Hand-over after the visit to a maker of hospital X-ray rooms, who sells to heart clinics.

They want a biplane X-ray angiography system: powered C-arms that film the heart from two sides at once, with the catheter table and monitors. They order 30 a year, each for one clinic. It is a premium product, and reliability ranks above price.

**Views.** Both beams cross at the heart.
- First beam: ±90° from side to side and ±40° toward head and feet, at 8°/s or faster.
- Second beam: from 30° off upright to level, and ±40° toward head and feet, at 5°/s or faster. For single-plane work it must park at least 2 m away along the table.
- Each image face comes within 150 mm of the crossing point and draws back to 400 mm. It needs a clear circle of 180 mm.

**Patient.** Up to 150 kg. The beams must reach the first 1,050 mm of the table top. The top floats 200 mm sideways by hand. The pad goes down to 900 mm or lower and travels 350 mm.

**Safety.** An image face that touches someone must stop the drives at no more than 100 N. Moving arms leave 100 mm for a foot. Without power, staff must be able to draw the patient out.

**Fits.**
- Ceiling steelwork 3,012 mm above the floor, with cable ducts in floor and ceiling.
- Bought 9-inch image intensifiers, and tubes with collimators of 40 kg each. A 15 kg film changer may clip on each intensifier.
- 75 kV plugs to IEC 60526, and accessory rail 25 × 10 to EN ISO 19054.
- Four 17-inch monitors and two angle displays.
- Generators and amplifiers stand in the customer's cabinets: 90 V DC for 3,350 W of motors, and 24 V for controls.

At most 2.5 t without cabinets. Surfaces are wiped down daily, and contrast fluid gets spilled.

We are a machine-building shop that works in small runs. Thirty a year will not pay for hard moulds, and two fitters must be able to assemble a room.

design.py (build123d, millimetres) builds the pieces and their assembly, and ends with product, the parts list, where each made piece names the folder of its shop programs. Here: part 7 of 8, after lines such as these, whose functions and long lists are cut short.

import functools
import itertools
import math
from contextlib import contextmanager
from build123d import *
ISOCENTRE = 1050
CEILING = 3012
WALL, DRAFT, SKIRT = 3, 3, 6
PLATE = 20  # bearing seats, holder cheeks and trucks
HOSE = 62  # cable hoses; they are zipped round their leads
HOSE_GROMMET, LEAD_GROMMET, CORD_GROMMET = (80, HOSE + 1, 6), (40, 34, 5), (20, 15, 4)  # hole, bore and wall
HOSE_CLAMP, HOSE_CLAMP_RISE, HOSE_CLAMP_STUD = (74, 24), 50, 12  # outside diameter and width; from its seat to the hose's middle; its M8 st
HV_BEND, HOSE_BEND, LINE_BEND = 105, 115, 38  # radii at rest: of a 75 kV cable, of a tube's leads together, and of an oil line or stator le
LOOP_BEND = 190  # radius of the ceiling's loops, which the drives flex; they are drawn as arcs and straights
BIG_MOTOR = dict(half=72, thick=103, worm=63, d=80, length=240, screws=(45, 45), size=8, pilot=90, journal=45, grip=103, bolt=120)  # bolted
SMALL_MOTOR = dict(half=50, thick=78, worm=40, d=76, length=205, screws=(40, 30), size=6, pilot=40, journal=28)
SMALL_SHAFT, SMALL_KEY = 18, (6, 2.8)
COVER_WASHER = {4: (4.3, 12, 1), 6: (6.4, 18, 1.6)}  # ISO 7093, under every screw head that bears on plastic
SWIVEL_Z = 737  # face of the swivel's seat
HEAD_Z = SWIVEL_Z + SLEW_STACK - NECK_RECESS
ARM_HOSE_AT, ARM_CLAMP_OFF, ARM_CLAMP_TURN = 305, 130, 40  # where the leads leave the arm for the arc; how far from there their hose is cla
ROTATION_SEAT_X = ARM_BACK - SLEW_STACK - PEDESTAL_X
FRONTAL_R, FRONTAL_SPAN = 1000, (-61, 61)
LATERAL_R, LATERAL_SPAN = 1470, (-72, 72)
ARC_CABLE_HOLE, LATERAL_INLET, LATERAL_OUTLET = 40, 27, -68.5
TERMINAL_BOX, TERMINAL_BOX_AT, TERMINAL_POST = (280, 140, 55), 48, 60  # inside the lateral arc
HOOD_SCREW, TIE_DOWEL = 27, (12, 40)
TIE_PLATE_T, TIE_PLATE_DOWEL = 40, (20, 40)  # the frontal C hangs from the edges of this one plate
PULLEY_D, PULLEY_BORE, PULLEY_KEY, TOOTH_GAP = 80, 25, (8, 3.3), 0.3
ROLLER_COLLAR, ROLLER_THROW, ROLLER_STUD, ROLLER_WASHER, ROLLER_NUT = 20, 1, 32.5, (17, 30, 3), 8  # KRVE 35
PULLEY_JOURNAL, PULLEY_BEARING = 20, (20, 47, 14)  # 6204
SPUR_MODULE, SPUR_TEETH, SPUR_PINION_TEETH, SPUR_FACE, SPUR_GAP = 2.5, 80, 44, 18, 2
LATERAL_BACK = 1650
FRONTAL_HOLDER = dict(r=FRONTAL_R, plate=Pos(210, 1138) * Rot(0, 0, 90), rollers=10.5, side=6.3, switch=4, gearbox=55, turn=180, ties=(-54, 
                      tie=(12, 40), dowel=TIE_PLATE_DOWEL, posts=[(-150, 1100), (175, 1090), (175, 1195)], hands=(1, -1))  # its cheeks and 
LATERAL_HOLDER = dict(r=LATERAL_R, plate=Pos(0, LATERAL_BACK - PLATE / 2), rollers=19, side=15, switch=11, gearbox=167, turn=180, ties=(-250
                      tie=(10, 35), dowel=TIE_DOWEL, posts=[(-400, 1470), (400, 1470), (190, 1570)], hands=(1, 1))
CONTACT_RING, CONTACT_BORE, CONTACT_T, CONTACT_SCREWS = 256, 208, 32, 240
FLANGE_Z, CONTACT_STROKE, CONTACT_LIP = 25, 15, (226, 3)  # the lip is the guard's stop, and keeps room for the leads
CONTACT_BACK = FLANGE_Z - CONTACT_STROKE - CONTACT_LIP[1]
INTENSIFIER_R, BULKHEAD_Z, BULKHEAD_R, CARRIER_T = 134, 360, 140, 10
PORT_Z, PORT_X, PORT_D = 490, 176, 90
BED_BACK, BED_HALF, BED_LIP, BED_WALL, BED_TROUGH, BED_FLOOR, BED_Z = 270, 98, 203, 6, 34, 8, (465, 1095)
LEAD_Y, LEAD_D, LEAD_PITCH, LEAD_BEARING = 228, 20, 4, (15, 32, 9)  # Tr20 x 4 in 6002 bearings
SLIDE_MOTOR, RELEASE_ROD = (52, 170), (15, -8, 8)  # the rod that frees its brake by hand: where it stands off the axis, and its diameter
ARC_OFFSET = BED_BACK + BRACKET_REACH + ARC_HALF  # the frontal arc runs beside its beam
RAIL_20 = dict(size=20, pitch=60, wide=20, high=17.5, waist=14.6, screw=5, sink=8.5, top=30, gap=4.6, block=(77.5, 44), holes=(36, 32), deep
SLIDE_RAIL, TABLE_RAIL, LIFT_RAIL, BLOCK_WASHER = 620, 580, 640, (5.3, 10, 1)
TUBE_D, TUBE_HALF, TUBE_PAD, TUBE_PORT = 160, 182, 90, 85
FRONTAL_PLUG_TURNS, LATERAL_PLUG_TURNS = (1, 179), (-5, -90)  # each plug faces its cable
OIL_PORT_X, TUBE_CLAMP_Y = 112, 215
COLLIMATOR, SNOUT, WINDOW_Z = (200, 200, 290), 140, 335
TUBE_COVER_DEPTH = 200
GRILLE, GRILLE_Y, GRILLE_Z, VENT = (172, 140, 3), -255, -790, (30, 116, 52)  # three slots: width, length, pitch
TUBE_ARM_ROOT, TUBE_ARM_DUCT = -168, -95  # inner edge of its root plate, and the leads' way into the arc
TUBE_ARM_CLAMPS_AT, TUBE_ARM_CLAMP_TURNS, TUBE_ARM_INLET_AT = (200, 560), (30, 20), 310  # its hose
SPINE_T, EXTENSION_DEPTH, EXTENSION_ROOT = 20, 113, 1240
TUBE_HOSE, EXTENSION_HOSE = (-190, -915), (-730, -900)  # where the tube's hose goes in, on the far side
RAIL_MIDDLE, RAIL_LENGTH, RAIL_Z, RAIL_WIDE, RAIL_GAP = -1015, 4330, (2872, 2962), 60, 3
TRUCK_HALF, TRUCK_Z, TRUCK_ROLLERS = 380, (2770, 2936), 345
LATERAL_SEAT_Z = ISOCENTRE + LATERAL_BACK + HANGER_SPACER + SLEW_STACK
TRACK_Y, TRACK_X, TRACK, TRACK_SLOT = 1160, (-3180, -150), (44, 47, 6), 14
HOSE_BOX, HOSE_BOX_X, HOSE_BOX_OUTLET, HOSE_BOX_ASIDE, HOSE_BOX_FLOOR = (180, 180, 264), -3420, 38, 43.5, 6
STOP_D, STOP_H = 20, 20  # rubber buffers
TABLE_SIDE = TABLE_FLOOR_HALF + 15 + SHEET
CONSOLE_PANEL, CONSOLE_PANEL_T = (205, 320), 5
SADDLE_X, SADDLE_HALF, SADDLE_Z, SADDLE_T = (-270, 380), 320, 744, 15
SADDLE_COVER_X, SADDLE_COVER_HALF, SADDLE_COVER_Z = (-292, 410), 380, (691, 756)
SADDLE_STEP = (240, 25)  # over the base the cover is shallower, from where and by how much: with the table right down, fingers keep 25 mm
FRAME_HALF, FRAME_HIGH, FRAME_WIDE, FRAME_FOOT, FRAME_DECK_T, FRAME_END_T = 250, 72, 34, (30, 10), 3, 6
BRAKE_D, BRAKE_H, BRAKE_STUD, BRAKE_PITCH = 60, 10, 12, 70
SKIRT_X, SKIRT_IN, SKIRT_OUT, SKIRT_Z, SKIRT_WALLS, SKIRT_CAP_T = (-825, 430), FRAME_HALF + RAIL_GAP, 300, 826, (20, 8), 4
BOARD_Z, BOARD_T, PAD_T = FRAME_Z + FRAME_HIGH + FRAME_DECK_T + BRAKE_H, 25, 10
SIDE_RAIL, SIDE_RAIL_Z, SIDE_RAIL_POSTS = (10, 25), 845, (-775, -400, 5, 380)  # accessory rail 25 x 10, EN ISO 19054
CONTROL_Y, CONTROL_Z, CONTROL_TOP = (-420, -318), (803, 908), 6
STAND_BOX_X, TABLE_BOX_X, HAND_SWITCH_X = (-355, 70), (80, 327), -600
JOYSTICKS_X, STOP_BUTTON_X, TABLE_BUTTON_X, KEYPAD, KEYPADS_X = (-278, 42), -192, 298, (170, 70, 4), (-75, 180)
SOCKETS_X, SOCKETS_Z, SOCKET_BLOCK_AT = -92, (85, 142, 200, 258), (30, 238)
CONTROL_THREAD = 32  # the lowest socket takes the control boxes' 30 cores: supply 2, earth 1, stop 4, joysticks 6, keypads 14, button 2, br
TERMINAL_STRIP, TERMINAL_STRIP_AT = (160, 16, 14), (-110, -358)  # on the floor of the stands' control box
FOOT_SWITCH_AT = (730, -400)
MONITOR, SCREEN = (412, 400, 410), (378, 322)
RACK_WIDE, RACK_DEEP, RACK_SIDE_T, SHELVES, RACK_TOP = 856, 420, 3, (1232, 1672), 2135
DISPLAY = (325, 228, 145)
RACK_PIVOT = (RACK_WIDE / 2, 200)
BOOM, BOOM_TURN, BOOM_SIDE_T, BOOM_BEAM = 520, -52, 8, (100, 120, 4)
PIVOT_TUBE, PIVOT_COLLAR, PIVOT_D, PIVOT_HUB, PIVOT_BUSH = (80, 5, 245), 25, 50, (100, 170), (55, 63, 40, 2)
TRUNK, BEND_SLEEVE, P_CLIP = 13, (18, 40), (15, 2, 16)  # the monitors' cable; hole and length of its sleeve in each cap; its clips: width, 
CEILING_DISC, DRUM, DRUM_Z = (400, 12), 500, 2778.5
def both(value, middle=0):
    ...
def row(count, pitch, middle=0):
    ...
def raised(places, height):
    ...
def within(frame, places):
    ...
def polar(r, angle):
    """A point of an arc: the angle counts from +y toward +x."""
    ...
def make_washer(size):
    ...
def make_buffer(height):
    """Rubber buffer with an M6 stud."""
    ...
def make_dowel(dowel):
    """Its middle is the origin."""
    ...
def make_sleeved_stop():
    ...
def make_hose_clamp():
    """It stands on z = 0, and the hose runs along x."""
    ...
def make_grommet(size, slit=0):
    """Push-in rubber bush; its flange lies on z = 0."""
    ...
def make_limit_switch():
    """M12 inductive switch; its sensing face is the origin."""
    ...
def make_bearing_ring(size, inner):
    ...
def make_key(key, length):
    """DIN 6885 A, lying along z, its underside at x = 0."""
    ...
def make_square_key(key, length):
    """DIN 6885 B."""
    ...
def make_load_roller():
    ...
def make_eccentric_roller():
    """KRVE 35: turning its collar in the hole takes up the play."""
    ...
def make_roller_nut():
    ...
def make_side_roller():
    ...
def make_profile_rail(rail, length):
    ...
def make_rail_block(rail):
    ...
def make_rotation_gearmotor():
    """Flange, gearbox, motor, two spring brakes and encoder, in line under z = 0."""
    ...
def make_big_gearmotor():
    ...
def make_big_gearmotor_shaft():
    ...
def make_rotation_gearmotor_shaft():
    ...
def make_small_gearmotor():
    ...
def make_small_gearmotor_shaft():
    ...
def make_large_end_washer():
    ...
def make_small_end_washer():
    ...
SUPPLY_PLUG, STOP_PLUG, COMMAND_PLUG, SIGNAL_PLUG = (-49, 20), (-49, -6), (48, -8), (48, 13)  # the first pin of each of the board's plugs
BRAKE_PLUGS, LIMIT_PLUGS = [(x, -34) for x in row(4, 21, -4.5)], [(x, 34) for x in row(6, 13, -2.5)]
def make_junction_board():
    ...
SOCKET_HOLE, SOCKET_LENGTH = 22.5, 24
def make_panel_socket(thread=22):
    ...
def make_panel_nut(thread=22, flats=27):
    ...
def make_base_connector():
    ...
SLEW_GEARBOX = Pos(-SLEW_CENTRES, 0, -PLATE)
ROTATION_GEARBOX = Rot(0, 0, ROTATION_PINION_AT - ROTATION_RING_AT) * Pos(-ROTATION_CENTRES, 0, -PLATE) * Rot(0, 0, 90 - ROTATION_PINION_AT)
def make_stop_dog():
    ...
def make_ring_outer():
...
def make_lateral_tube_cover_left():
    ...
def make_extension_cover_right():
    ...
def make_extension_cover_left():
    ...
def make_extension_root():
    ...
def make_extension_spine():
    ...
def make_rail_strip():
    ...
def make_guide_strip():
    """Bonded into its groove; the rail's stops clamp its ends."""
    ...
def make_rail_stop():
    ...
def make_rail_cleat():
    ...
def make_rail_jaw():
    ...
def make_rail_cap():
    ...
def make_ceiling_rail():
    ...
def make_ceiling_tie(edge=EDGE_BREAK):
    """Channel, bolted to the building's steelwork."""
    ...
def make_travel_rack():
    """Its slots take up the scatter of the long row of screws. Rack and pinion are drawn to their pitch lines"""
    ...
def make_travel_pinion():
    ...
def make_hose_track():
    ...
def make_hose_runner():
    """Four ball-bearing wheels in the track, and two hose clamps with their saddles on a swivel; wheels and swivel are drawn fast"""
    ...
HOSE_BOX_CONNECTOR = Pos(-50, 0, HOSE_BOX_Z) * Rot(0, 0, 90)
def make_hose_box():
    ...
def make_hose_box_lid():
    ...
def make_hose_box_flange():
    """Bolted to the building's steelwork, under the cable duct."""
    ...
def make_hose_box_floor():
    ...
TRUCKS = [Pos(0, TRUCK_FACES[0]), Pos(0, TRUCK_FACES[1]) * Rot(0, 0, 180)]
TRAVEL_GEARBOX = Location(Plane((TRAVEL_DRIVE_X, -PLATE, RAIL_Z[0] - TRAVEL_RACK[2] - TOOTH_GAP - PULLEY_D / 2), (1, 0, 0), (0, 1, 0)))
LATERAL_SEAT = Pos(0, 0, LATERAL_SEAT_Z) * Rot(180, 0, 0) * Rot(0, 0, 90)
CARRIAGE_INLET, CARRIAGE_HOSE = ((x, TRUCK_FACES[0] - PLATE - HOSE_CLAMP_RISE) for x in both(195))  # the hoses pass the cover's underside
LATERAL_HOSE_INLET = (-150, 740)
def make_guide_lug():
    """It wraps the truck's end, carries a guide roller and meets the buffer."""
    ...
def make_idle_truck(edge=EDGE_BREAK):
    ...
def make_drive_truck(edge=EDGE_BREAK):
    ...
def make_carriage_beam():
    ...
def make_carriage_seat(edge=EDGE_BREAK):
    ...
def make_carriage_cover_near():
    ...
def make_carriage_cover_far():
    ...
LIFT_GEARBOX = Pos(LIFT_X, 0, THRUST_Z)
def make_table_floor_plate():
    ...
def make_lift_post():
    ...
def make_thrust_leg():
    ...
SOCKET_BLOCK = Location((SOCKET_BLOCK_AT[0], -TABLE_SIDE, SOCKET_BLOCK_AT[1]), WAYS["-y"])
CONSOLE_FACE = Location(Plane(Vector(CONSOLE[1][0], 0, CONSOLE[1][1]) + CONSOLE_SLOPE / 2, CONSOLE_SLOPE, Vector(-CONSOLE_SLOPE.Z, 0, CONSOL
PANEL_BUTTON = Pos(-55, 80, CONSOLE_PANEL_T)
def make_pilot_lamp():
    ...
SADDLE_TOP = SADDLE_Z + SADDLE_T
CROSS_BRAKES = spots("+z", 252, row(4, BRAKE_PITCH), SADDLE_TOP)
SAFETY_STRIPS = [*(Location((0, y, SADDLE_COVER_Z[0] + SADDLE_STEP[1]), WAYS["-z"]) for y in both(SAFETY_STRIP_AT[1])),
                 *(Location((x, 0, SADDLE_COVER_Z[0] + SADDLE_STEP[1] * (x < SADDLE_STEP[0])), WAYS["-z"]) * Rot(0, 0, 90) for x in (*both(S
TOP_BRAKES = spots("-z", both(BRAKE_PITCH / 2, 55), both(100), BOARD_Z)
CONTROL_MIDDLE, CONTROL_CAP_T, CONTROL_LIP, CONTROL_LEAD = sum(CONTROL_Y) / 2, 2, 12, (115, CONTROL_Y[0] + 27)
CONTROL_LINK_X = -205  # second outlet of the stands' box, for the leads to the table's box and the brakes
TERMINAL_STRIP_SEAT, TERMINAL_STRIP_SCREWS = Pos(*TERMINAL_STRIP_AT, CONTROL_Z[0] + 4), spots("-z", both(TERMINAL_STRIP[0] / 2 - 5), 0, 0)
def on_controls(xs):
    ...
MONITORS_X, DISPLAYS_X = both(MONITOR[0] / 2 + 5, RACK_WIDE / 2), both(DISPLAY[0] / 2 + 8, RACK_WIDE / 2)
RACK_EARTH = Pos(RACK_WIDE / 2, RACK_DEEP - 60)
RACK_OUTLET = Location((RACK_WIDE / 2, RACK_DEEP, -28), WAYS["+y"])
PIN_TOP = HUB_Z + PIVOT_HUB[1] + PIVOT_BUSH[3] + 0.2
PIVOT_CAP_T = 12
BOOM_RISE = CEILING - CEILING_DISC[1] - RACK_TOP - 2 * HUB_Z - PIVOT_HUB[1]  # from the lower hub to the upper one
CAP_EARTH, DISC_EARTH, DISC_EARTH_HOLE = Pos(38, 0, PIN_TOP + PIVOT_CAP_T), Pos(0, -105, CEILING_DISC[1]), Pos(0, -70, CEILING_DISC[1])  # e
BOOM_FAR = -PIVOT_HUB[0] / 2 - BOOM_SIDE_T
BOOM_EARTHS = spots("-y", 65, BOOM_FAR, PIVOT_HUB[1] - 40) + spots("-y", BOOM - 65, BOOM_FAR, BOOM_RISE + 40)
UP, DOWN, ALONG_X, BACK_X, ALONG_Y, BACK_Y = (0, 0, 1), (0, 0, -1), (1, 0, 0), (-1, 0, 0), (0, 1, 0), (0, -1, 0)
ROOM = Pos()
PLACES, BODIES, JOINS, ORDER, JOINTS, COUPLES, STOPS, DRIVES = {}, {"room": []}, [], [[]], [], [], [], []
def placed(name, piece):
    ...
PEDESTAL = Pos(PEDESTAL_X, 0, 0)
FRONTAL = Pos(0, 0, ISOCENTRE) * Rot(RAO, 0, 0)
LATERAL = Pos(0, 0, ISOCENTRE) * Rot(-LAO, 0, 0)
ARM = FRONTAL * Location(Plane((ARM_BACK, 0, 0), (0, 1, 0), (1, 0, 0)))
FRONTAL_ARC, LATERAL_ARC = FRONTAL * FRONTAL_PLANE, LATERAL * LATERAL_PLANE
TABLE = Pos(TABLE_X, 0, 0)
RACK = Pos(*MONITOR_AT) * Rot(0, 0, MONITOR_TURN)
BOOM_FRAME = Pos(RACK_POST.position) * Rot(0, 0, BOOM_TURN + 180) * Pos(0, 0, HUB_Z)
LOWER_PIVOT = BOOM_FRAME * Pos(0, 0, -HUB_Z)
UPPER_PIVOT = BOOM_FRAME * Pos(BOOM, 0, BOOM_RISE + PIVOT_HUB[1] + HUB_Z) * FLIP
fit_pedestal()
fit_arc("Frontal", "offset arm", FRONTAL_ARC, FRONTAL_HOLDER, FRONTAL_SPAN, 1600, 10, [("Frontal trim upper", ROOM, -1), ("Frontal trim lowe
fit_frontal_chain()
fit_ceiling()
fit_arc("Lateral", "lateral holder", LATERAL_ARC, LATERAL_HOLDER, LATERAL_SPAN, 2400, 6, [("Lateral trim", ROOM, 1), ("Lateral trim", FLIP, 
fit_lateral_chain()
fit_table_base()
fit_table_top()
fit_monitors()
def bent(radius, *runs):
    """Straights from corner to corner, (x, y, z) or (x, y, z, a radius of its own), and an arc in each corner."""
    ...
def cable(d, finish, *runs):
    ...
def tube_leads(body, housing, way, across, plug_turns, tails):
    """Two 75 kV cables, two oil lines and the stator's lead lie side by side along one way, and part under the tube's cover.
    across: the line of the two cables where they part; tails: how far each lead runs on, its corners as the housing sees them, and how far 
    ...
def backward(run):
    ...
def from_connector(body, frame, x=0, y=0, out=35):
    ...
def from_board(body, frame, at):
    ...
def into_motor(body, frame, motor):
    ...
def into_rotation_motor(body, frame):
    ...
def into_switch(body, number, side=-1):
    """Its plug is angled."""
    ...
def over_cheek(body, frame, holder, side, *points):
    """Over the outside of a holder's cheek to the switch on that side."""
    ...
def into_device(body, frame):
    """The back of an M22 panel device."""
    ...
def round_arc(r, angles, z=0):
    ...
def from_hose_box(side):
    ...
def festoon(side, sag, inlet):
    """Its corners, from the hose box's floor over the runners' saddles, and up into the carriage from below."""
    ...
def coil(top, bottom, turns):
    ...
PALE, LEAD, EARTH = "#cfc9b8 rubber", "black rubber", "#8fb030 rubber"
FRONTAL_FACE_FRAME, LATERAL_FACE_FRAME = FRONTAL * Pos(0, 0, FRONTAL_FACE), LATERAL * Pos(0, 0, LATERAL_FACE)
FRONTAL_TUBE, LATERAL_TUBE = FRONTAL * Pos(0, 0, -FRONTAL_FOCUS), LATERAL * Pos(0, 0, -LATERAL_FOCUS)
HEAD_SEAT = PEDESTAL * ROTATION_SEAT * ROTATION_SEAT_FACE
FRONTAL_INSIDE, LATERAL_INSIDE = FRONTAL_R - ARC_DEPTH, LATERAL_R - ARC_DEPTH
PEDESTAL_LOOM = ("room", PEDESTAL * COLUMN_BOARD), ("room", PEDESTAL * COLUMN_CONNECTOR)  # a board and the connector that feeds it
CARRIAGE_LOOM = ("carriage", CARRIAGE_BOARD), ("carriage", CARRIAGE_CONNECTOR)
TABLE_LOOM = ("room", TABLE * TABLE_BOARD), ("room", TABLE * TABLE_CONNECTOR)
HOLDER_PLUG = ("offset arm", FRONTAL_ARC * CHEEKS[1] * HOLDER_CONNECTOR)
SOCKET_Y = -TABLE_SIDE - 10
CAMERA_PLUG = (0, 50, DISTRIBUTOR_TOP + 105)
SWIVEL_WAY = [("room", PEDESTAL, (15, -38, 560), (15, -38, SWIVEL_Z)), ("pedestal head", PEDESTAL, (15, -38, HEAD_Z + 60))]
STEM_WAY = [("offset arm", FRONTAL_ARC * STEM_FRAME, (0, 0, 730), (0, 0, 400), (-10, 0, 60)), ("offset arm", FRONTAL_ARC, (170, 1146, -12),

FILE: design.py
ARM_WAY = [("room", PEDESTAL, (32, 0, 520), (32, 0, SWIVEL_Z)), ("pedestal head", PEDESTAL, (32, 5, HEAD_Z + 70), (130, 13, ISOCENTRE - 30), (ROTATION_SEAT_X, 13, ISOCENTRE - 23)),
           ("offset arm", ARM, (0, -26, 10), (110, -26, 110), (ARC_OFFSET - 110, -26, 110), (ARC_OFFSET, -10, ARM_PAD_Z - 10)), *STEM_WAY]
NECK_WAY = [("carriage", ROOM, (40, -90, 2925), (35, -10, 2860), (30, 0, LATERAL_SEAT_Z)), ("lateral holder", LATERAL_ARC, (0, LATERAL_BACK - 10, 0))]
ARM_HOSE, *TUBE_ARM_HOSE = raised([ARM * ARM_CLAMP, *within(FRONTAL * TUBE_ARM_FRAME, TUBE_ARM_CLAMPS)], HOSE_CLAMP_RISE)
ARM_EXIT = ("offset arm", ARM * ARM_OUTLET * Rot(0, 0, ARM_CLAMP_TURN), (0, 0, -35), (-8, 0, 5), (-50, 0, 44))
FRONTAL_HOSE = [*bent(HOSE_BEND, ("offset arm", ARM_HOSE, (30, 0, 0), (-12, 0, 0))),
                ("offset arm", FRONTAL, (-1290, 120, -150), (-1100, 0, -420), (-1090, 40, -650), (-1170, 210, -740)),  # its loop gives the arc its slide
                ("frontal arc", FRONTAL, (-1230, 400, -670), (-1200, 480, -490), (-1060, 430, -340), (-900, 360, -300)), *bent(HOSE_BEND, ("frontal arc", TUBE_ARM_HOSE[0], (-12, 0, 0), (20, 0, 0)))]
FRONTAL_FEED = [*map(backward, STEM_WAY[::-1]), ("offset arm", ARM, (ARC_OFFSET - 5, 14, ARM_PAD_Z + PLATE), (ARC_OFFSET - 10, 10, ARM_PAD_Z - 35), ((ARC_OFFSET + ARM_HOSE_AT) / 2, 25, 85)), ARM_EXIT, *FRONTAL_HOSE,
                ("frontal arc", FRONTAL * TUBE_ARM_FRAME, (-115, 22, TUBE_ARM_INLET_AT - 20), (-78, 0, TUBE_ARM_INLET_AT), (-20, 0, TUBE_ARM_INLET_AT - 15), (10, 0, 140), (0, 0, 40)), ("frontal arc", FRONTAL * FRONTAL_ENDS[1], (0, TUBE_ARM_DUCT, 10), (0, TUBE_ARM_DUCT, -30))]
FRONTAL_TUBE_HOSE = [*FRONTAL_HOSE[:-1], *bent(HOSE_BEND, ("frontal arc", TUBE_ARM_HOSE[0], (20, 0, 0), (70, 0, 0)), ("frontal arc", TUBE_ARM_HOSE[1], (-70, 0, 0), (105, 0, 0)),
                                               ("frontal arc", FRONTAL_TUBE, (-110, 350, 230), *((0, y, TUBE_HOSE_Z) for y in (336, TUBE_CLAMP_Y, 170))))]

FRONTAL_TUBE_WAY = [("room", PEDESTAL, (-78, 0, 0), (-78, 0, 120), (-25, 0, 520)),  # through both rings, and in a wide sweep through the offset arm
                    *bent(HOSE_BEND, ("room", PEDESTAL, (-25, 0, SWIVEL_Z)), ("pedestal head", PEDESTAL, (-25, 0, ISOCENTRE + 7)),
                          ("offset arm", ARM, (-24, 27, 74), (261, 138, 27), (331, 42, 141)), ("offset arm", ARM_HOSE, (101, 0, 0), (30, 0, 0)))[:-1], *FRONTAL_TUBE_HOSE[:-1]]
CARRIAGE_HOSE_WAY = bent(LOOP_BEND, *festoon(1, 375, CARRIAGE_INLET), ("carriage", ROOM, (*CARRIAGE_INLET, TRUCK_Z[0] + 35)))
ARC_HOSE = LATERAL_ARC * LATERAL_HOSE_CLAMP[0] * Pos(0, 0, HOSE_CLAMP_RISE)
LATERAL_HOSE = bent(LOOP_BEND, *festoon(-1, 405, LATERAL_HOSE_INLET), ("carriage", ROOM, *((*hole, 2920, HOSE_BEND) for hole in (LATERAL_HOSE_INLET, CARRIAGE_HOSE)), (*CARRIAGE_HOSE, 2600, 240), (-185, 965, 2310, 400)),
                    ("lateral arc", ROOM, (-175, 1435, 1840, 350), (-180, 1460, 1465), (-255, 1085, 1480)),  # this loop gives the arc its slide and its swivel
                    ("lateral arc", ARC_HOSE, (150, 0, 0, 400), (-14, 0, 0)))
LATERAL_ENTRY = ("lateral arc", LATERAL_ARC, *round_arc(LATERAL_INSIDE - 45, [LATERAL_INLET + 2.6], -32), *round_arc(LATERAL_INSIDE + 3, [LATERAL_INLET]))
LATERAL_FEED = [*from_hose_box(-1), *LATERAL_HOSE, LATERAL_ENTRY, ("lateral arc", LATERAL_ARC, *round_arc(LATERAL_INSIDE + 62, [LATERAL_INLET + 1.3], 24))]
EXTENSION_EXIT = (-EXTENSION_DEPTH, *EXTENSION_HOSE)
LATERAL_ARC_WAY = bent(HOSE_BEND, ("lateral arc", ARC_HOSE, (-50, 0, 0), (-143, 0, 0)),  # through the arc's hollow and round the extension's root
                       ("lateral arc", LATERAL_ARC, *round_arc(LATERAL_INSIDE + 87, [LATERAL_INLET - 2], 13), *((*p, 1000) for p in round_arc(LATERAL_R - 65, range(LATERAL_INLET - 13, -57, -10))),
                        *round_arc(LATERAL_INSIDE + 89, [LATERAL_OUTLET + 0.5], 27), *round_arc(EXTENSION_ROOT - 27, [LATERAL_OUTLET - 1.2], -48)), ("lateral arc", LATERAL, (-22, -753, -881), EXTENSION_EXIT))
LATERAL_TUBE_HOSE = [LATERAL_ARC_WAY[-2], *bent(HOSE_BEND, ("lateral arc", LATERAL, EXTENSION_EXIT, (-176, -714, -913), (-340, -216, -1160)), ("lateral arc", LATERAL * Pos(-TUBE_COVER_DEPTH, *TUBE_HOSE), (-70, 10, -20), (14, -2, 4)))]
LATERAL_TUBE_WAY = [("room", ROOM, *((HOSE_BOX_X + HOSE_BOX_OUTLET + x, TRACK_Y - HOSE_BOX_ASIDE, CEILING - drop) for x, drop in ((24, 0), (20, 60)))), *LATERAL_HOSE, *LATERAL_ARC_WAY[:-2], *LATERAL_TUBE_HOSE]
LIFT_WAY = [("room", TABLE, (215, 100, 112), (182, 100, 160), (182, 100, 250)),  # a hanging loop gives the lift its stroke
            ("table lift", TABLE, (178, 65, 275), (176, 35, 220), (172, 20, 120), (158, -15, 105), (144, -25, 170), (140, 20, 420), (100, 20, SADDLE_Z - 20), (85, 10, SADDLE_TOP + 10))]


def board_leads(board, connector, brakes=BRAKE_PLUGS):
    """Supply, stop contact and commands from the connector; the limit signals back to it, and the brakes, which there join their motors' leads."""
    plugs = [SUPPLY_PLUG, STOP_PLUG, COMMAND_PLUG, SIGNAL_PLUG, *brakes]
    return [cable(4, LEAD, from_connector(*connector, x, 14), backward(from_board(*board, at))) for x, at in zip(row(8, 11), sorted(plugs))]


def into_slide(body, frame):
    """From behind the bed, through its foot cap, to the slide's gearmotor."""
    return (body, frame, (40, BED_BACK + 45, 700), (30, BED_BACK + 35, BED_Z[0] - 10), (0, BED_BACK, BED_Z[0] - 60), (0, LEAD_Y + 14, BED_Z[0] - 25), (0, LEAD_Y + 14, SCREW_BLOCK_Z - SLIDE_MOTOR[1] + 15))


def into_camera(body, frame, *points):
    return (body, frame, *points, (0, *HOSE_OUTLET), (0, HOSE_OUTLET[0], CAMERA_PLUG[2] + 15), CAMERA_PLUG)


def imaging_leads(body, frame):
    """The television camera's socket passes 24 V and the triggers on to both side ports and to the intensifier, which takes in the guard's loop: its three switches and its pad in series."""
    ports = [cable(6, LEAD, (body, frame, CAMERA_PLUG, (side * 25, 72, 665), (side * 90, 80, 590), (side * 100, 75, PORT_Z + 15), (side * 100, PORT_D / 2, PORT_Z))) for side in (-1, 1)]
    guard, z = body.replace("intensifier", "face guard"), CONTACT_BACK + 1.2
    ends = [90 - math.degrees(math.atan2(spot.position.Y, spot.position.X)) % 360 for spot in SWITCH_SPOTS]
    terminal, way = CONTACT_SCREWS / 2 + 4, CONTACT_SCREWS / 2 + 10

    def from_switch(angle, turn):
        return (guard, frame, (*polar(terminal, angle), CONTACT_BACK), *round_arc(terminal + 2, [angle + turn], z), *round_arc(way, [angle + 4 * turn], z))

    loop = [cable(2, LEAD, from_switch(a, -1), (guard, frame, *round_arc(way, [a + (b - a) * k / 8 for k in range(1, 8)], z)), backward(from_switch(b, 1))) for a, b in zip(ends, ends[1:])]
    pad = [(guard, frame, (*polar(way + 2, ends[2] - turn), CONTACT_BACK), (*polar(way + 2, ends[2] - turn + side), z)) for turn, side in ((8, 1), (12, -1))]
    loop += [cable(2, LEAD, from_switch(ends[2], -1), backward(pad[0])),
             *(cable(2, LEAD, start, (body, frame, (*polar(way - 4, angle), FLANGE_Z - 6), (*polar(way - 8, angle + turn), FLANGE_Z)))
               for start, angle, turn in ((from_switch(ends[0], 1), ends[0] + 12, 3), (pad[1], ends[2] - 20, -3)))]
    return [*ports, *loop, cable(6, LEAD, (body, frame, CAMERA_PLUG, (-30, 80, 640), (-45, 100, 540), (-60, 125, 400), (-72, 140, 350), (*polar(INTENSIFIER_R, -27), 325)))]


def collimator_lead(body, tube):
    return cable(8, LEAD, (body, tube, (70, *polar(TUBE_D / 2, -78)), (70, -104, 35), (70, -104, 68), (70, -88, TUBE_PORT + 12)))


def strip_leads():
    """From the board up the lift's loop, and on from strip to strip inside the saddle's cover."""
    z = SADDLE_COVER_Z[0] + SADDLE_STEP[1] + WALL + 5
    near, far, back, front, deep = (("table lift", TABLE * place, (0, 0, -12), (0, 0, 0)) for place in SAFETY_STRIPS)
    feed = cable(3, LEAD, from_board(*TABLE_LOOM[0], LIMIT_PLUGS[2]), ("room", TABLE, (340, 100, 125)), LIFT_WAY[0], LIFT_WAY[1][:-2], ("table lift", TABLE, (140, 10, z), (165, 0, z + 16)), front)
    links = [(front, [(230, 0, z + 12), (265, 0, z)], deep), (front, [(175, -60, z), (150, -175, z), (30, -194, z + 10)], near), (front, [(175, 60, z), (150, 175, z), (30, 194, z + 10)], far),
             (far, [(-30, 194, z + 10), (-160, 175, z), (-186, 120, z), (-186, 30, z + 10)], back)]
    return [feed, *(cable(3, LEAD, backward(start), ("table lift", TABLE, *points), end) for start, points, end in links)]


def from_terminals(x):
    return ("table top", TABLE * TERMINAL_STRIP_SEAT, (x, 0, TERMINAL_STRIP[2]), (x, 0, TERMINAL_STRIP[2] + 18))


def socket_leads():
    """They pass under the sleeve's lowest place, and rise between the lead guard and the cover."""
    y, low = 18 - TABLE_SIDE, SOCKETS_Z[0]
    runs = [(14, [(-20, y, low), (SOCKETS_X + CONTROL_THREAD / 2, y, low)])]
    for x, z in zip((-45, -35, -25), SOCKETS_Z[1:]):
        runs.append((8, [(x + 30, y, low + 8), (x, y, z - 28), (x - 26, y, z), (SOCKETS_X + 11, y, z)]))
    x, z = SOCKET_BLOCK_AT
    runs.append((8, [(x + 8, y, low + 30), (x, y + 8, z - 40), (x, y, z - 6), (x, -TABLE_SIDE, z)]))
    return [cable(d, LEAD, from_connector(*TABLE_LOOM[1], -38, -10), ("room", TABLE, (260, -120, low), (180, -140, low), (135, -180, low), (85, y, low), *points)) for d, points in runs]


def control_leads():
    """Each device of both control boxes has its own ways on the terminal strip."""
    body, low = "table top", CONTROL_Z[0]
    holes = [(x, CONTROL_LEAD[1]) for x in (CONTROL_LINK_X, TABLE_BOX_X[0] + CONTROL_LEAD[0])]
    out = (body, TABLE, (*holes[0], low + 25), (*holes[0], low - 5))
    link = [out, (body, TABLE, (holes[0][0] + 30, holes[0][1], low - 14), (holes[1][0] - 30, holes[1][1], low - 14), (*holes[1], low - 5), (*holes[1], low + 25))]
    keypads = [(body, place, (0, 0, -45), (0, 0, 0)) for place in within(TABLE, on_controls(KEYPADS_X))]
    gap = -FRAME_HALF - RAIL_GAP / 2  # a flat lead rises between skirt and frame to the brakes under the board
    rise = [(-195, -380, low - 15), (-172, -343, low - 15), (-145, -308, low - 9), (-124, -282, SKIRT_Z - 9), (-112, gap - 8, SKIRT_Z - 7), (-106, gap, SKIRT_Z - 5), (-102, gap, SKIRT_Z), (-100, gap, SKIRT_Z + 8),
            (-92, gap, BOARD_Z - 16), (-89, gap, BOARD_Z - 9), (-83, gap + 2, BOARD_Z - 5), (-76, gap + 8, BOARD_Z - 4), (-68, gap + 16, BOARD_Z - 4)]
    brakes = [(body, TABLE, *rise, (place.position.X - 60, place.position.Y - 15, BOARD_Z - 4), (place.position.X - BRAKE_D / 2, place.position.Y, BOARD_Z - 4)) for place in TOP_BRAKES[:2]]
    left, right, stop, button = (into_device(body, place) for place in within(TABLE, on_controls([*JOYSTICKS_X, STOP_BUTTON_X, TABLE_BUTTON_X])))
    leads = [*((1.5, out, (body, TABLE * Pos(core, 0), *run[2:-1]), (body, TABLE, run[-1])) for run in brakes for core in (0, -2)),
             (5, *link, keypads[1]), (4, *link, button), (4, left), (5, stop), (5, keypads[0]), (4, right)]
    return [cable(d, LEAD, from_terminals(x), *runs) for x, (d, *runs) in zip(row(len(leads), 14), leads)]


def monitor_leads():
    """Down the ceiling pivot, along the boom and through the frame's pivot to the first monitor, which loops through to the others.
    Clipped to the boom, the cable takes each swing as a twist over the pivot's whole length. A strap carries the earth across each pivot."""
    body, back = "monitor bank", MONITOR[1]
    inlets = [(x + 100, back, z + 190) for z in SHELVES[::-1] for x in MONITORS_X]
    start = (body, RACK, inlets[0], (inlets[0][0], back + 40, inlets[0][2]))
    y, z = BOOM_FAR - TRUNK / 2 - P_CLIP[1] - 0.5, (BOOM_RISE + PIVOT_HUB[1]) / 2
    loop = [(BOOM / 2 - 60, y, 0), (BOOM / 2 - 85, y, 0), (145, y - 2, 6), (100, y - 8, 55), (78, -66, 125), (40, -34, 160), (5, -4, 130), (0, 0, 90)]
    mouth = PIN_TOP + PIVOT_CAP_T + BEND_SLEEVE[1]
    trunk = cable(TRUNK, PALE, ("room", UPPER_PIVOT, (0, 0, 0), (0, 0, PIN_TOP), (0, 0, mouth)),
                  ("monitor boom", BOOM_FRAME, *((BOOM - x, aside, z - rise) for x, aside, rise in loop[::-1]), *((x, aside, z + rise) for x, aside, rise in loop)),
                  (body, LOWER_PIVOT, (0, 0, mouth), (0, 0, PIN_TOP), (0, 0, 40), (0, 0, -10)), (body, RACK, (RACK_PIVOT[0], 245, RACK_TOP - 42)),
                  (body, RACK * Pos(0, 0, RACK_TOP) * RACK_OUTLET, (0, 0, -40), (0, 0, 8), (0, 12, 40), (-10, 70, 65), (-50, 190, 60)), backward(start))
    x, y, _ = RACK_EARTH.position
    earth = cable(4, EARTH, start, (body, RACK, (x, RACK_DEEP + 20, RACK_TOP - 20), (x, RACK_DEEP - 10, RACK_TOP + 18), (x, y + 25, RACK_TOP + 8), (x, y + 5, RACK_TOP + 3)))
    straps = [cable(4, EARTH, (post, pivot * CAP_EARTH, (0, -5, 3), (2, -25, 14), (5, -65, 25)), ("monitor boom", BOOM_FRAME * stud, (-side * 10, side * 50, 45), (0, side * 22, 14), (0, side * 5, 3)))
              for post, pivot, stud, side in ((body, LOWER_PIVOT, BOOM_EARTHS[0], 1), ("room", UPPER_PIVOT, BOOM_EARTHS[1], -1))]
    disc = UPPER_PIVOT * Pos(0, 0, -CEILING_DISC[1])
    bond = cable(4, EARTH, ("room", disc * DISC_EARTH_HOLE, (0, 0, -CEILING_DISC[1]), (0, 0, 8), (0, -12, 18)), ("room", disc * DISC_EARTH, (0, 14, 8), (0, 5, 3)))
    return [trunk, earth, bond, *straps, *(cable(8, LEAD, start, (body, RACK, (x, back + 45, z), (x, y, z))) for x, y, z in inlets[1:]),
            *(cable(6, LEAD, start, (body, RACK, (x, RACK_DEEP + 20, RACK_TOP - 20), (x, RACK_DEEP - 30, RACK_TOP + 20), (x, DISPLAY[2] + 40, RACK_TOP + 30), (x, DISPLAY[2], RACK_TOP + 30))) for x in DISPLAYS_X)]


# Supply. The cabinets (left out) hold the breakers, the generators, the servo amplifiers, the stop relay and the tubes' oil coolers.
#   90 V DC, 13 A peak an axis, from the servo amplifiers: pedestal swivel, frontal rotation, frontal slide and frontal intensifier by the pedestal's base connector;
#     ceiling travel, lateral swivel, lateral slide and lateral intensifier by the hose box's connector and the festoon; table lift by the table's base connector.
#     Each motor's lead also carries its absolute encoder (5 V, 0.1 A, to its amplifier), its brake and, on the intensifiers, its limit cams.
#   24 V DC to each junction board, fused there at 3.15 A: it switches the spring brakes (0.5 A a motor) and the table's float brakes (2 A in all).
#     It feeds each limit switch, and the lift's cams and safety strips, and sends each back on a core of its own, by the output that conducts within the range.
#     The fan, pilot lamp, cameras, intensifiers, face guards, collimators, displays, keypads, joysticks, console, hand and foot switch have their own fused 24 V cores in the same cables.
#   A stand takes 82 of its connector's 107 poles: motors 16 (two a core), encoders 24, brakes 8, board 17, cams and guard 3, imaging 10, video 4.
#   The control boxes' devices meet on a terminal strip, and take 30 of the 37 cores and poles of their cable and socket to the table's base connector.
#   75 kV to each side of both tubes, their stator leads and their cooling oil run unbroken from the floor duct and the ceiling duct, past the connectors, to the tubes.
#   100 V AC, 4 A, and video to the monitors, along the boom. The ceiling disc has an earth lead of its own, and straps bond the boom.
#   Every cable has an earth core, which goes to a stud beside each connector and on the monitor frame, and to the case of each motor, tube and intensifier.
#   A limit switch, cam or safety strip bars its own axis in its own direction, and an intensifier's guard bars every move but the way back: the joystick drives them all clear.
#   Only the stop button drops the self-holding stop relay: the 90 V goes off and the spring brakes fall in. The float brakes then let go, as they do without mains,
#     so that the top draws out by hand; each intensifier winds back by a key, with its brake's rod pulled.
CABLES = [
    *board_leads(*PEDESTAL_LOOM), *board_leads(*CARRIAGE_LOOM), *board_leads(*TABLE_LOOM, BRAKE_PLUGS[::3]),
    *(cable(4, EARTH, (*connector, (45, 0, 35), (66, 0, 33), (74, 0, 20), (74, 0, 6)))
      for connector in (PEDESTAL_LOOM[1], HOLDER_PLUG, ("room", Pos(HOSE_BOX_X, TRACK_Y) * HOSE_BOX_CONNECTOR), CARRIAGE_LOOM[1], TABLE_LOOM[1])),
    # Pedestal: swivel and rotation with their switches, then the harness through both rings and the offset arm to the holder's connector
    cable(10, LEAD, from_connector(*PEDESTAL_LOOM[1], -25, -10), ("room", PEDESTAL, (160, 63, 540)), into_motor("room", PEDESTAL * SWIVEL_SEAT_FACE * SLEW_GEARBOX, BIG_MOTOR)),
    cable(10, LEAD, from_connector(*PEDESTAL_LOOM[1], -10, -10), *SWIVEL_WAY, ("pedestal head", PEDESTAL, (-70, -40, 990), (-170, 110, 1080)), into_rotation_motor("pedestal head", HEAD_SEAT * ROTATION_GEARBOX)),
    cable(36, LEAD, from_connector(*PEDESTAL_LOOM[1], 22, out=110), *ARM_WAY),
    *(cable(4, LEAD, from_board(*PEDESTAL_LOOM[0], LIMIT_PLUGS[k]), into_switch("room", k + 1)) for k in (0, 1)),
    *(cable(4, LEAD, from_board(*PEDESTAL_LOOM[0], LIMIT_PLUGS[k]), *SWIVEL_WAY, into_switch("pedestal head", k + 1)) for k in (2, 3)),
    *(cable(4, LEAD, from_board(*PEDESTAL_LOOM[0], at), *ARM_WAY) for at in LIMIT_PLUGS[4:]),
    cable(10, LEAD, from_connector(*HOLDER_PLUG, 10, -12), ("offset arm", FRONTAL_ARC, (-130, 1125, -35), (-180, 1120, -20)), into_motor("offset arm", FRONTAL_ARC * CHEEKS[0] * holder_gearbox(FRONTAL_HOLDER), SMALL_MOTOR)),
    *(cable(4, LEAD, from_connector(*HOLDER_PLUG, -35 * side, 12, 20), over_cheek("offset arm", FRONTAL_ARC, FRONTAL_HOLDER, side, (150, 1095, -10), (178, 1032, 45), (236, 1030, 62), (245, 1030, 100), (240, 1025, 126), (205, 975, 136), (140, 950, 135))) for side in (-1, 1)),
    # Frontal arc: one hose from the offset arm to the tube; the intensifier's leads leave it at the arc's foot, and run through the arc
    cable(HOSE, PALE, *FRONTAL_TUBE_HOSE),
    *tube_leads("frontal arc", FRONTAL_TUBE, FRONTAL_TUBE_WAY, ALONG_X, FRONTAL_PLUG_TURNS, [
        (0, HV_BEND), (0, HV_BEND), *((80, (x, 140, 80), 54) for x in both(OIL_PORT_X)), (75, (120, 145, 135), 59)]),
    collimator_lead("frontal arc", FRONTAL_TUBE),
    cable(3, LEAD, ("frontal arc", FRONTAL * SIDES[1] * PILOT_LAMP, (0, -5, -SOCKET_LENGTH), (0, -7, -SOCKET_LENGTH - 20), (0, -10, -SOCKET_LENGTH - 60)), ("frontal arc", FRONTAL_TUBE, (-115, -66, 180), (-COLLIMATOR[0] / 2, -66, 165))),
    cable(4, LEAD, ("frontal arc", FRONTAL_TUBE, (60, -TUBE_D / 2, 0), (60, -130, -20), (55, -200, -45), (45, GRILLE_Y + 14, -45), (30, GRILLE_Y + 12, -45))),
    cable(22, PALE, *FRONTAL_FEED, ("frontal arc", FRONTAL_ARC, *round_arc(FRONTAL_INSIDE + 65, range(FRONTAL_SPAN[1] - 6, CAMERA_OUTLET + 3, -7), -15), *round_arc(FRONTAL_INSIDE, [CAMERA_OUTLET]),
                                    *round_arc(FRONTAL_INSIDE - 50, [CAMERA_OUTLET]), *round_arc(FRONTAL_INSIDE - 50, [CAMERA_OUTLET], -170)),
          into_camera("frontal intensifier", FRONTAL_FACE_FRAME, (-190, 250, 600), (-110, 170, 775), (-10, 80, 785))),
    cable(8, LEAD, *FRONTAL_FEED, ("frontal arc", FRONTAL_ARC, *round_arc(FRONTAL_INSIDE + 85, range(FRONTAL_SPAN[1] - 11, SLIDE_OUTLET + 1, -10)), *round_arc(FRONTAL_INSIDE + 10, [SLIDE_OUTLET]),
                                   *round_arc(FRONTAL_INSIDE - 30, [SLIDE_OUTLET]), *round_arc(FRONTAL_INSIDE - 110, [SLIDE_OUTLET], -30)),
          into_slide("frontal arc", FRONTAL)),
    cable(46, PALE, ("frontal arc", FRONTAL, (BED_HALF + 2, 235, 1002), (190, 275, 1012), (370, 300, 1020), (425, 300, 965), (350, 290, 915), (215, 280, 915)),
          ("frontal intensifier", FRONTAL, (165, 250, 870), (230, 200, 850), (350, 140, 860), (415, 70, 860), (395, 5, 860), (352, -5, 861))),
    *imaging_leads("frontal intensifier", FRONTAL_FACE_FRAME),
    # Ceiling: one hose of the festoon feeds the carriage, the other runs on through it to the lateral arc
    cable(HOSE, PALE, *CARRIAGE_HOSE_WAY),
    cable(22, LEAD, *from_hose_box(1), *CARRIAGE_HOSE_WAY, ("carriage", ROOM, (-185, 825, 2880), (-175, 700, 2905), (-170, 380, 2890), (-130, -50, 2880), (-110, -160, 2880)), backward(from_connector(*CARRIAGE_LOOM[1], 22, out=45))),
    cable(HOSE, PALE, *LATERAL_HOSE),
    cable(10, LEAD, from_connector(*CARRIAGE_LOOM[1], -10, -10), ("carriage", ROOM, (-125, -150, 2925), (-130, 400, 2925), (-40, 660, 2850), (130, 730, 2800), (185, 790, 2780)), into_motor("carriage", TRUCKS[0] * TRAVEL_GEARBOX, SMALL_MOTOR)),
    cable(10, LEAD, from_connector(*CARRIAGE_LOOM[1], -25, -10), ("carriage", ROOM, (-80, -150, 2925)), into_motor("carriage", LATERAL_SEAT * SLEW_GEARBOX, BIG_MOTOR)),
    cable(10, LEAD, from_connector(*CARRIAGE_LOOM[1], -38, -10), *NECK_WAY, ("lateral holder", LATERAL_ARC, (-60, 1595, -40), (-300, 1560, -30), (-420, 1525, -5)),
          into_motor("lateral holder", LATERAL_ARC * CHEEKS[0] * holder_gearbox(LATERAL_HOLDER), SMALL_MOTOR)),
    *(cable(4, LEAD, from_board(*CARRIAGE_LOOM[0], LIMIT_PLUGS[k]), ("carriage", ROOM, (140, -60, 2890), (150, 480, 2890)), into_switch("carriage", k + 7, 1)) for k in (0, 1)),
    *(cable(4, LEAD, from_board(*CARRIAGE_LOOM[0], LIMIT_PLUGS[k]), into_switch("carriage", k + 7)) for k in (2, 3)),
    *(cable(4, LEAD, from_board(*CARRIAGE_LOOM[0], at), *NECK_WAY, over_cheek("lateral holder", LATERAL_ARC, LATERAL_HOLDER, side, (60, 1600, -10), (300, 1590, -5), (380, 1570, 40), (385, 1568, 100), (381, 1563, 126), (355, 1520, 137), (325, 1450, 138)))
      for at, side in zip(LIMIT_PLUGS[4:], (-1, 1))),
    # Lateral arc: through its hollow to the tube, and loops to the intensifier
    *tube_leads("lateral arc", LATERAL_TUBE * Rot(0, 0, 180), LATERAL_TUBE_WAY, UP, LATERAL_PLUG_TURNS, [
        (62, (7, 184, 88), 54), (40, (-65, 210, 145), (-67, 135, 294), 152), (52, (5, 160, 85), (-110, 153, 62), 54), (70, 45), (67, (78, 240, -58), (148, 153, -92), 60)]),
    cable(HOSE, PALE, *LATERAL_TUBE_HOSE),
    collimator_lead("lateral arc", LATERAL_TUBE * Rot(0, 0, 180)),
    cable(22, PALE, *LATERAL_FEED, ("lateral arc", LATERAL_ARC, *round_arc(LATERAL_INSIDE + 65, range(LATERAL_INLET + 5, 57, 8), 15), *round_arc(LATERAL_INSIDE, [58]), *round_arc(LATERAL_INSIDE - 40, [58]), *round_arc(LATERAL_INSIDE - 100, [58], -130)),
          into_camera("lateral intensifier", LATERAL_FACE_FRAME, (-120, 50, 830), (-10, 65, 795))),
    cable(8, LEAD, *LATERAL_FEED, ("lateral arc", LATERAL_ARC, *round_arc(LATERAL_INSIDE + 85, range(LATERAL_INLET + 6, 67, 8)), *round_arc(LATERAL_INSIDE + 10, [68]), *round_arc(LATERAL_INSIDE - 30, [68]), *round_arc(LATERAL_INSIDE - 80, [68], 70)),
          ("lateral arc", LATERAL, (90, BED_BACK + 40, 1150)), into_slide("lateral arc", LATERAL)),

    *(cable(6, LEAD, *LATERAL_FEED, ("lateral arc", LATERAL_ARC, *round_arc(LATERAL_INSIDE + 60, [LATERAL_INLET + 6, 43], -10), *round_arc(LATERAL_INSIDE + 10, [TERMINAL_BOX_AT - 3]), *round_arc(LATERAL_INSIDE - 14, [TERMINAL_BOX_AT - 2.6])),
            ("lateral arc", socket, (-45, 0, 4 - SOCKET_LENGTH), (-11, 0, 6 - SOCKET_LENGTH))) for socket in PLACES["Panel socket"][:2]),
    cable(56, PALE, ("lateral intensifier", LATERAL_FACE_FRAME, (310, 76, PORT_Z + 160), (325, 150, PORT_Z + 225)),
          ("lateral arc", ROOM, (330, 1181, 1455), (330, 1369, 1326), (330, 1490, 954), (260, 1430, 690), (160, 1240, 690), (130, 1174, 965), (140, 1150, 1230)), ("lateral arc", LATERAL, (BED_HALF + 2, 240, 1060))),
    cable(40, PALE, ("lateral intensifier", LATERAL, (203, 30, 753), (240, 60, 690), (365, 150, 575)),
          ("lateral arc", LATERAL, (400, 290, 540), (365, 430, 590), (295, 485, 710), (225, 430, 840), (145, 305, 905), (BED_HALF + 2, 250, 920))),
    *imaging_leads("lateral intensifier", LATERAL_FACE_FRAME),
    # Table: lift motor and its limit cams, safety strips, float brakes, console, sockets, control boxes, hand and foot switch
    cable(10, LEAD, from_connector(*TABLE_LOOM[1], -25, -10), ("room", TABLE, (345, 20, 70)), into_motor("room", TABLE * LIFT_GEARBOX, SMALL_MOTOR)),
    *(cable(4, LEAD, from_board(*TABLE_LOOM[0], at), ("room", TABLE, (345, 65, 50)), into_motor("room", TABLE * LIFT_GEARBOX, SMALL_MOTOR)) for at in LIMIT_PLUGS[:2]),
    *strip_leads(),
    *(cable(5, LEAD, from_board(*TABLE_LOOM[0], at), ("room", TABLE, (340, 100, 125)), *LIFT_WAY, ("table lift", TABLE * brake, (-110, 0.3 * brake.position.Y, 25), (-BRAKE_D / 2, 0, 33))) for at, brake in zip(BRAKE_PLUGS[1:3], CROSS_BRAKES[1:3])),
    *(cable(4, LEAD, (body, TABLE * brake * Rot(0, 0, turn), (BRAKE_D / 2, 0, z), (BRAKE_PITCH - BRAKE_D / 2, 0, z)))  # on to the second brake of each pair
      for body, brakes, turn, z in (("table lift", CROSS_BRAKES[::2], 90, 35), ("table top", TOP_BRAKES[:2], 0, 4)) for brake in brakes),
    cable(6, LEAD, from_connector(*TABLE_LOOM[1], 10, -10), into_device("room", TABLE * CONSOLE_FACE * PANEL_BUTTON)),
    cable(6, LEAD, from_connector(*TABLE_LOOM[1], 25, -10), ("room", TABLE * CONSOLE_FACE * PANEL_BUTTON, (18, 0, -50), (18, 0, -CONSOLE_PANEL_T))),
    *socket_leads(),
    cable(14, "#6b4a40 rubber", ("table top", TABLE * TERMINAL_STRIP_SEAT, (0, -TERMINAL_STRIP[1] / 2, 9), (-20, -22, 16), (-60, -33, 52), (-105, -35, 62), (-128, -35, 40)),
          ("table top", TABLE, (STAND_BOX_X[0] + CONTROL_LEAD[0], CONTROL_LEAD[1], CONTROL_Z[0] + 20), (STAND_BOX_X[0] + CONTROL_LEAD[0], CONTROL_LEAD[1], CONTROL_Z[0] - 50)),
          ("room", TABLE, (-258, -398, 590), (-245, -380, 330), (-240, -390, 110), (-200, -440, 12), (-80, -560, 8), (90, -600, 8), (170, -500, 8), (80, -420, 8), (-70, -380, 20), (SOCKETS_X, SOCKET_Y - 50, SOCKETS_Z[0]), (SOCKETS_X, SOCKET_Y, SOCKETS_Z[0]))),
    *control_leads(),
    cable(4, "#3d4460 rubber", ("table top", TABLE, (HAND_SWITCH_X, CONTROL_Y[1] - 30, SIDE_RAIL_Z - 14), (HAND_SWITCH_X + 5, CONTROL_Y[1] - 32, 740)),
          ("room", TABLE, *coil((-590, -360, 690), (-520, -360, 150), 14), (-430, -360, 30), (-300, -320, 10), (-180, -280, 110), (SOCKETS_X - 15, SOCKET_Y - 45, SOCKETS_Z[2] - 15), (SOCKETS_X, SOCKET_Y, SOCKETS_Z[2]))),
    cable(7, LEAD, ("room", Pos(*FOOT_SWITCH_AT), (0, 80, 8), (20, 130, 6)), ("room", TABLE, (-400, -260, 5), (-230, -290, 5), (-120, -300, 70), (SOCKETS_X, SOCKET_Y - 50, SOCKETS_Z[1]), (SOCKETS_X, SOCKET_Y, SOCKETS_Z[1]))),
    *(cable(10, "#4a4038 rubber", ("room", TABLE * SOCKET_BLOCK, (x, -48, 26), (x, -90, 30), (x - 35, -190, 45), (x - 70, -231, 130), (x - 90, -231, 260))) for x in row(4, 33)[::2]),
    *monitor_leads(),
]

if __name__ == "__main__":
    assembly = Compound(children=[
        *placed("Pedestal floor plate", make_pedestal_floor_plate()),  # Pedestal floor plate
        *placed("Column channel", make_column_channel()),  # Column channel
        *placed("Swivel seat", make_swivel_seat()),  # Swivel seat
        *placed("Junction board", make_junction_board()),  # Junction board
        *placed("Base connector", make_base_connector()),  # Base connector
        *placed("Stop dog", make_stop_dog()),  # Stop dog
        *placed("Slewing ring outer", make_ring_outer()),  # Slewing ring outer
        *placed("Slewing ring inner", make_ring_inner()),  # Slewing ring inner
        *placed("Swivel gearmotor", make_big_gearmotor()),  # Swivel gearmotor
        *placed("Swivel gearmotor shaft", make_big_gearmotor_shaft()),  # Swivel gearmotor shaft
        *placed("Rotation gearmotor", make_rotation_gearmotor()),  # Rotation gearmotor
        *placed("Rotation gearmotor shaft", make_rotation_gearmotor_shaft()),  # Rotation gearmotor shaft
        *placed("Limit switch", make_limit_switch()),  # Limit switch
        *placed("Ring hub", make_ring_hub()),  # Ring hub
        *placed("Slewing gear", make_slewing_gear()),  # Slewing gear
        *placed("Slewing pinion", make_slewing_pinion()),  # Slewing pinion
        *placed("Rotation gear", make_rotation_gear()),  # Rotation gear
        *placed("Rotation pinion", make_rotation_pinion()),  # Rotation pinion
        *placed("Large end washer", make_large_end_washer()),  # Large end washer
        *placed("Ring neck", make_ring_neck()),  # Ring neck
        *placed("Plinth", make_plinth()),  # Plinth
        *placed("Cover washer M6", make_washer(COVER_WASHER[6])),  # Cover washer M6
        *placed("Pedestal band", make_pedestal_band()),  # Pedestal band
        *placed("Pedestal cover", make_pedestal_cover()),  # Pedestal cover
        *placed("Head base", make_head_base()),  # Head base
        *placed("Rotation seat", make_rotation_seat()),  # Rotation seat
        *placed("Head gusset", make_head_gusset()),  # Head gusset
        *placed("Head hood", make_head_hood()),  # Head hood
        *placed("Head cap near", make_head_cap_near()),  # Head cap near
        *placed("Head cap far", make_head_cap_far()),  # Head cap far
        *placed("Offset arm", make_offset_arm()),  # Offset arm
        *placed("Arm cap", make_arm_cap()),  # Arm cap
        *placed("Holder back plate", make_holder_back_plate()),  # Holder back plate
        *placed("Holder stem", make_holder_stem()),  # Holder stem
        *placed("Holder tie plate", make_holder_tie_plate()),  # Holder tie plate
        *placed("Tie plate dowel", make_dowel(TIE_PLATE_DOWEL)),  # Tie plate dowel
        *placed("Holder dowel", make_dowel(TIE_DOWEL)),  # Holder dowel
        *placed("Frontal cheek", make_frontal_cheek()),  # Frontal cheek
        *placed("Frontal cheek near", make_frontal_cheek_near()),  # Frontal cheek near
        *placed("Pulley bearing outer", make_bearing_ring(PULLEY_BEARING, False)),  # Pulley bearing outer
        *placed("Pulley bearing inner", make_bearing_ring(PULLEY_BEARING, True)),  # Pulley bearing inner
        *placed("Side roller", make_side_roller()),  # Side roller
        *placed("Load roller", make_load_roller()),  # Load roller
        *placed("Eccentric roller", make_eccentric_roller()),  # Eccentric roller
        *placed("Roller washer", make_washer(ROLLER_WASHER)),  # Roller washer
        *placed("Roller nut", make_roller_nut()),  # Roller nut
        *placed("Frontal guard", make_frontal_guard()),  # Frontal guard
        *placed("Roller hood", make_roller_hood()),  # Roller hood
        *placed("Arc gearmotor", make_small_gearmotor()),  # Arc gearmotor
        *placed("Arc gearmotor shaft", make_small_gearmotor_shaft()),  # Arc gearmotor shaft
        *placed("Pulley shaft", make_pulley_shaft()),  # Pulley shaft
        *placed("Pulley key", make_key(PULLEY_KEY, PULLEY_KEY_LENGTH)),  # Pulley key
        *placed("Arc pulley", make_belt_pulley()),  # Arc pulley
        *placed("Frontal belt bight", make_belt_bight(FRONTAL_HOLDER)),  # Frontal belt bight
        *placed("Belt idler", make_belt_idler()),  # Belt idler
        *placed("Gear key", make_square_key(SMALL_KEY, SPUR_FACE)),  # Gear key
        *placed("Pulley gear", make_pulley_gear()),  # Pulley gear
        *placed("Pulley pinion", make_pulley_pinion()),  # Pulley pinion
        *placed("Small end washer", make_small_end_washer()),  # Small end washer
        *placed("Frontal arc", make_frontal_arc()),  # Frontal arc
        *placed("Frontal race", make_frontal_race()),  # Frontal race
        *placed("Frontal belt", make_frontal_belt()),  # Frontal belt
        *placed("Belt clamp", make_belt_clamp()),  # Belt clamp
        *placed("Limit cam", make_limit_cam()),  # Limit cam
        *placed("Sleeved stop", make_sleeved_stop()),  # Sleeved stop
        *placed("Hose clamp", make_hose_clamp()),  # Hose clamp
        *placed("Frontal holder cover", make_frontal_holder_cover()),  # Frontal holder cover
        *placed("Frontal holder cover near", make_frontal_holder_cover_near()),  # Frontal holder cover near
        *placed("Arc end plate", make_arc_end_plate()),  # Arc end plate
        *placed("Bed bracket", make_bed_bracket()),  # Bed bracket
        *placed("Bracket plate", make_bracket_plate()),  # Bracket plate
        *placed("Bracket saddle", make_bracket_saddle()),  # Bracket saddle
        *placed("Bracket cap", make_bracket_cap()),  # Bracket cap
        *placed("Slide bed", make_slide_bed()),  # Slide bed
        *placed("Slide rail", make_profile_rail(RAIL_20, SLIDE_RAIL)),  # Slide rail
        *placed("Slide block", make_rail_block(RAIL_20)),  # Slide block
        *placed("Screw block", make_screw_block()),  # Screw block
        *placed("Slide gearmotor", make_slide_motor()),  # Slide gearmotor
        *placed("Slide gearmotor output", make_slide_motor_output()),  # Slide gearmotor output
        *placed("Screw bearing outer", make_bearing_ring(LEAD_BEARING, False)),  # Screw bearing outer
        *placed("Screw bearing inner", make_bearing_ring(LEAD_BEARING, True)),  # Screw bearing inner
        *placed("Slide buffer", make_slide_buffer()),  # Slide buffer
        *placed("Port seal", make_port_seal()),  # Port seal
        *placed("Lead screw", make_lead_screw()),  # Lead screw
        *placed("Lead nut", make_lead_nut()),  # Lead nut
        *placed("Bed head cap", make_bed_head_cap()),  # Bed head cap
        *placed("Bed foot cap", make_bed_foot_cap()),  # Bed foot cap
        *placed("Slide plate", make_slide_plate()),  # Slide plate
        *placed("Carrier spine", make_carrier_spine()),  # Carrier spine
        *placed("Bulkhead", make_bulkhead()),  # Bulkhead
        *placed("Block washer", make_washer(BLOCK_WASHER)),  # Block washer
        *placed("Image intensifier", make_intensifier()),  # Image intensifier
        *placed("Light distributor", make_distributor()),  # Light distributor
        *placed("Television camera", make_tv_camera()),  # Television camera
        *placed("Intensifier cover right", make_intensifier_cover_right()),  # Intensifier cover right
        *placed("Intensifier cover left", make_intensifier_cover_left()),  # Intensifier cover left
        *placed("Contact ring", make_contact_ring()),  # Contact ring
        *placed("Guard spring", make_guard_spring()),  # Guard spring
        *placed("Contact pad", make_contact_pad()),  # Contact pad
        *placed("Shoulder screw", make_shoulder_screw()),  # Shoulder screw
        *placed("Guard switch", make_guard_switch()),  # Guard switch
        *placed("Guard switch plunger", make_guard_plunger()),  # Guard switch plunger
        *placed("Pad end cap", make_contact_pad((-1, 1))),  # Pad end cap
        *placed("Scatter grid", make_scatter_grid()),  # Scatter grid
        *placed("Cine camera", make_cine_camera()),  # Cine camera
        *placed("Spot camera", make_spot_camera()),  # Spot camera
        *placed("Tube arm", make_tube_arm()),  # Tube arm
        *placed("Tube arm root", make_tube_arm_root()),  # Tube arm root
        *placed("Tube arm beam", make_tube_arm_beam()),  # Tube arm beam
        *placed("Tube arm cap", make_tube_arm_cap()),  # Tube arm cap
        *placed("Tube seat", make_tube_seat()),  # Tube seat
        *placed("Hose grommet", make_grommet(HOSE_GROMMET, 0.3)),  # Hose grommet
        *placed("X-ray tube housing", make_tube_housing()),  # X-ray tube housing
        *placed("Collimator", make_collimator()),  # Collimator
        *placed("High-voltage plug", make_hv_plug()),  # High-voltage plug
        *placed("Grille", make_grille()),  # Grille
        *placed("Fan", make_fan()),  # Fan
        *placed("Frontal tube cover right", make_frontal_tube_cover_right()),  # Frontal tube cover right
        *placed("Frontal tube cover left", make_frontal_tube_cover_left()),  # Frontal tube cover left
        *placed("Pilot lamp", make_pilot_lamp()),  # Pilot lamp
        *placed("Collimator cap", make_collimator_cap()),  # Collimator cap
        *placed("Cover washer M4", make_washer(COVER_WASHER[4])),  # Cover washer M4
        *placed("Ceiling tie", make_ceiling_tie()),  # Ceiling tie
        *placed("Ceiling rail", make_ceiling_rail()),  # Ceiling rail
        *placed("Rail strip", make_rail_strip()),  # Rail strip
        *placed("Guide strip", make_guide_strip()),  # Guide strip
        *placed("Travel rack", make_travel_rack()),  # Travel rack
        *placed("Hose track", make_hose_track()),  # Hose track
        *placed("Hose runner", make_hose_runner()),  # Hose runner
        *placed("Hose box floor", make_hose_box_floor()),  # Hose box floor
        *placed("Hose box", make_hose_box()),  # Hose box
        *placed("Hose box flange", make_hose_box_flange()),  # Hose box flange
        *placed("Hose box lid", make_hose_box_lid()),  # Hose box lid
        *placed("Carriage seat", make_carriage_seat()),  # Carriage seat
        *placed("Carriage beam", make_carriage_beam()),  # Carriage beam
        *placed("Drive truck", make_drive_truck()),  # Drive truck
        *placed("Idle truck", make_idle_truck()),  # Idle truck
        *placed("Guide lug", make_guide_lug()),  # Guide lug
        *placed("Travel gearmotor", make_small_gearmotor()),  # Travel gearmotor
        *placed("Travel gearmotor shaft", make_small_gearmotor_shaft()),  # Travel gearmotor shaft
        *placed("Travel pinion", make_travel_pinion()),  # Travel pinion
        *placed("Rail stop", make_rail_stop()),  # Rail stop
        *placed("Rail cleat", make_rail_cleat()),  # Rail cleat
        *placed("Rail jaw", make_rail_jaw()),  # Rail jaw
        *placed("Rail cap", make_rail_cap()),  # Rail cap
        *placed("Rubber buffer", make_buffer(STOP_H)),  # Rubber buffer
        *placed("Carriage cover near", make_carriage_cover_near()),  # Carriage cover near
        *placed("Carriage cover far", make_carriage_cover_far()),  # Carriage cover far
        *placed("Hanger spacer", make_hanger_spacer()),  # Hanger spacer
        *placed("Holder hanger", make_holder_hanger()),  # Holder hanger
        *placed("Lateral cheek", make_lateral_cheek()),  # Lateral cheek
        *placed("Lateral guard", make_lateral_guard()),  # Lateral guard
        *placed("Lateral belt bight", make_belt_bight(LATERAL_HOLDER)),  # Lateral belt bight
        *placed("Lateral arc", make_lateral_arc()),  # Lateral arc
        *placed("Lateral race", make_lateral_race()),  # Lateral race
        *placed("Lateral belt", make_lateral_belt()),  # Lateral belt
        *placed("Lateral holder cover", make_lateral_holder_cover()),  # Lateral holder cover
        *placed("Bed hanger", make_bed_hanger()),  # Bed hanger
        *placed("Hanger rib", make_hanger_rib()),  # Hanger rib
        *placed("Dose sensor", make_dose_sensor()),  # Dose sensor
        *placed("Extension spine", make_extension_spine()),  # Extension spine
        *placed("Extension root", make_extension_root()),  # Extension root
        *placed("Lateral tube cover right", make_lateral_tube_cover_right()),  # Lateral tube cover right
        *placed("Extension cover right", make_extension_cover_right()),  # Extension cover right
        *placed("Lateral tube cover left", make_lateral_tube_cover_left()),  # Lateral tube cover left
        *placed("Extension cover left", make_extension_cover_left()),  # Extension cover left
        *placed("Terminal box", make_terminal_box()),  # Terminal box
        *placed("Socket plate", make_socket_plate()),  # Socket plate
        *placed("Panel socket", make_panel_socket()),  # Panel socket
        *placed("Panel nut", make_panel_nut()),  # Panel nut
        *placed("Control socket", make_panel_socket(CONTROL_THREAD)),  # Control socket
        *placed("Control socket nut", make_panel_nut(CONTROL_THREAD, 36)),  # Control socket nut
        *placed("Table floor plate", make_table_floor_plate()),  # Table floor plate
        *placed("Lift post", make_lift_post()),  # Lift post
        *placed("Thrust leg", make_thrust_leg()),  # Thrust leg
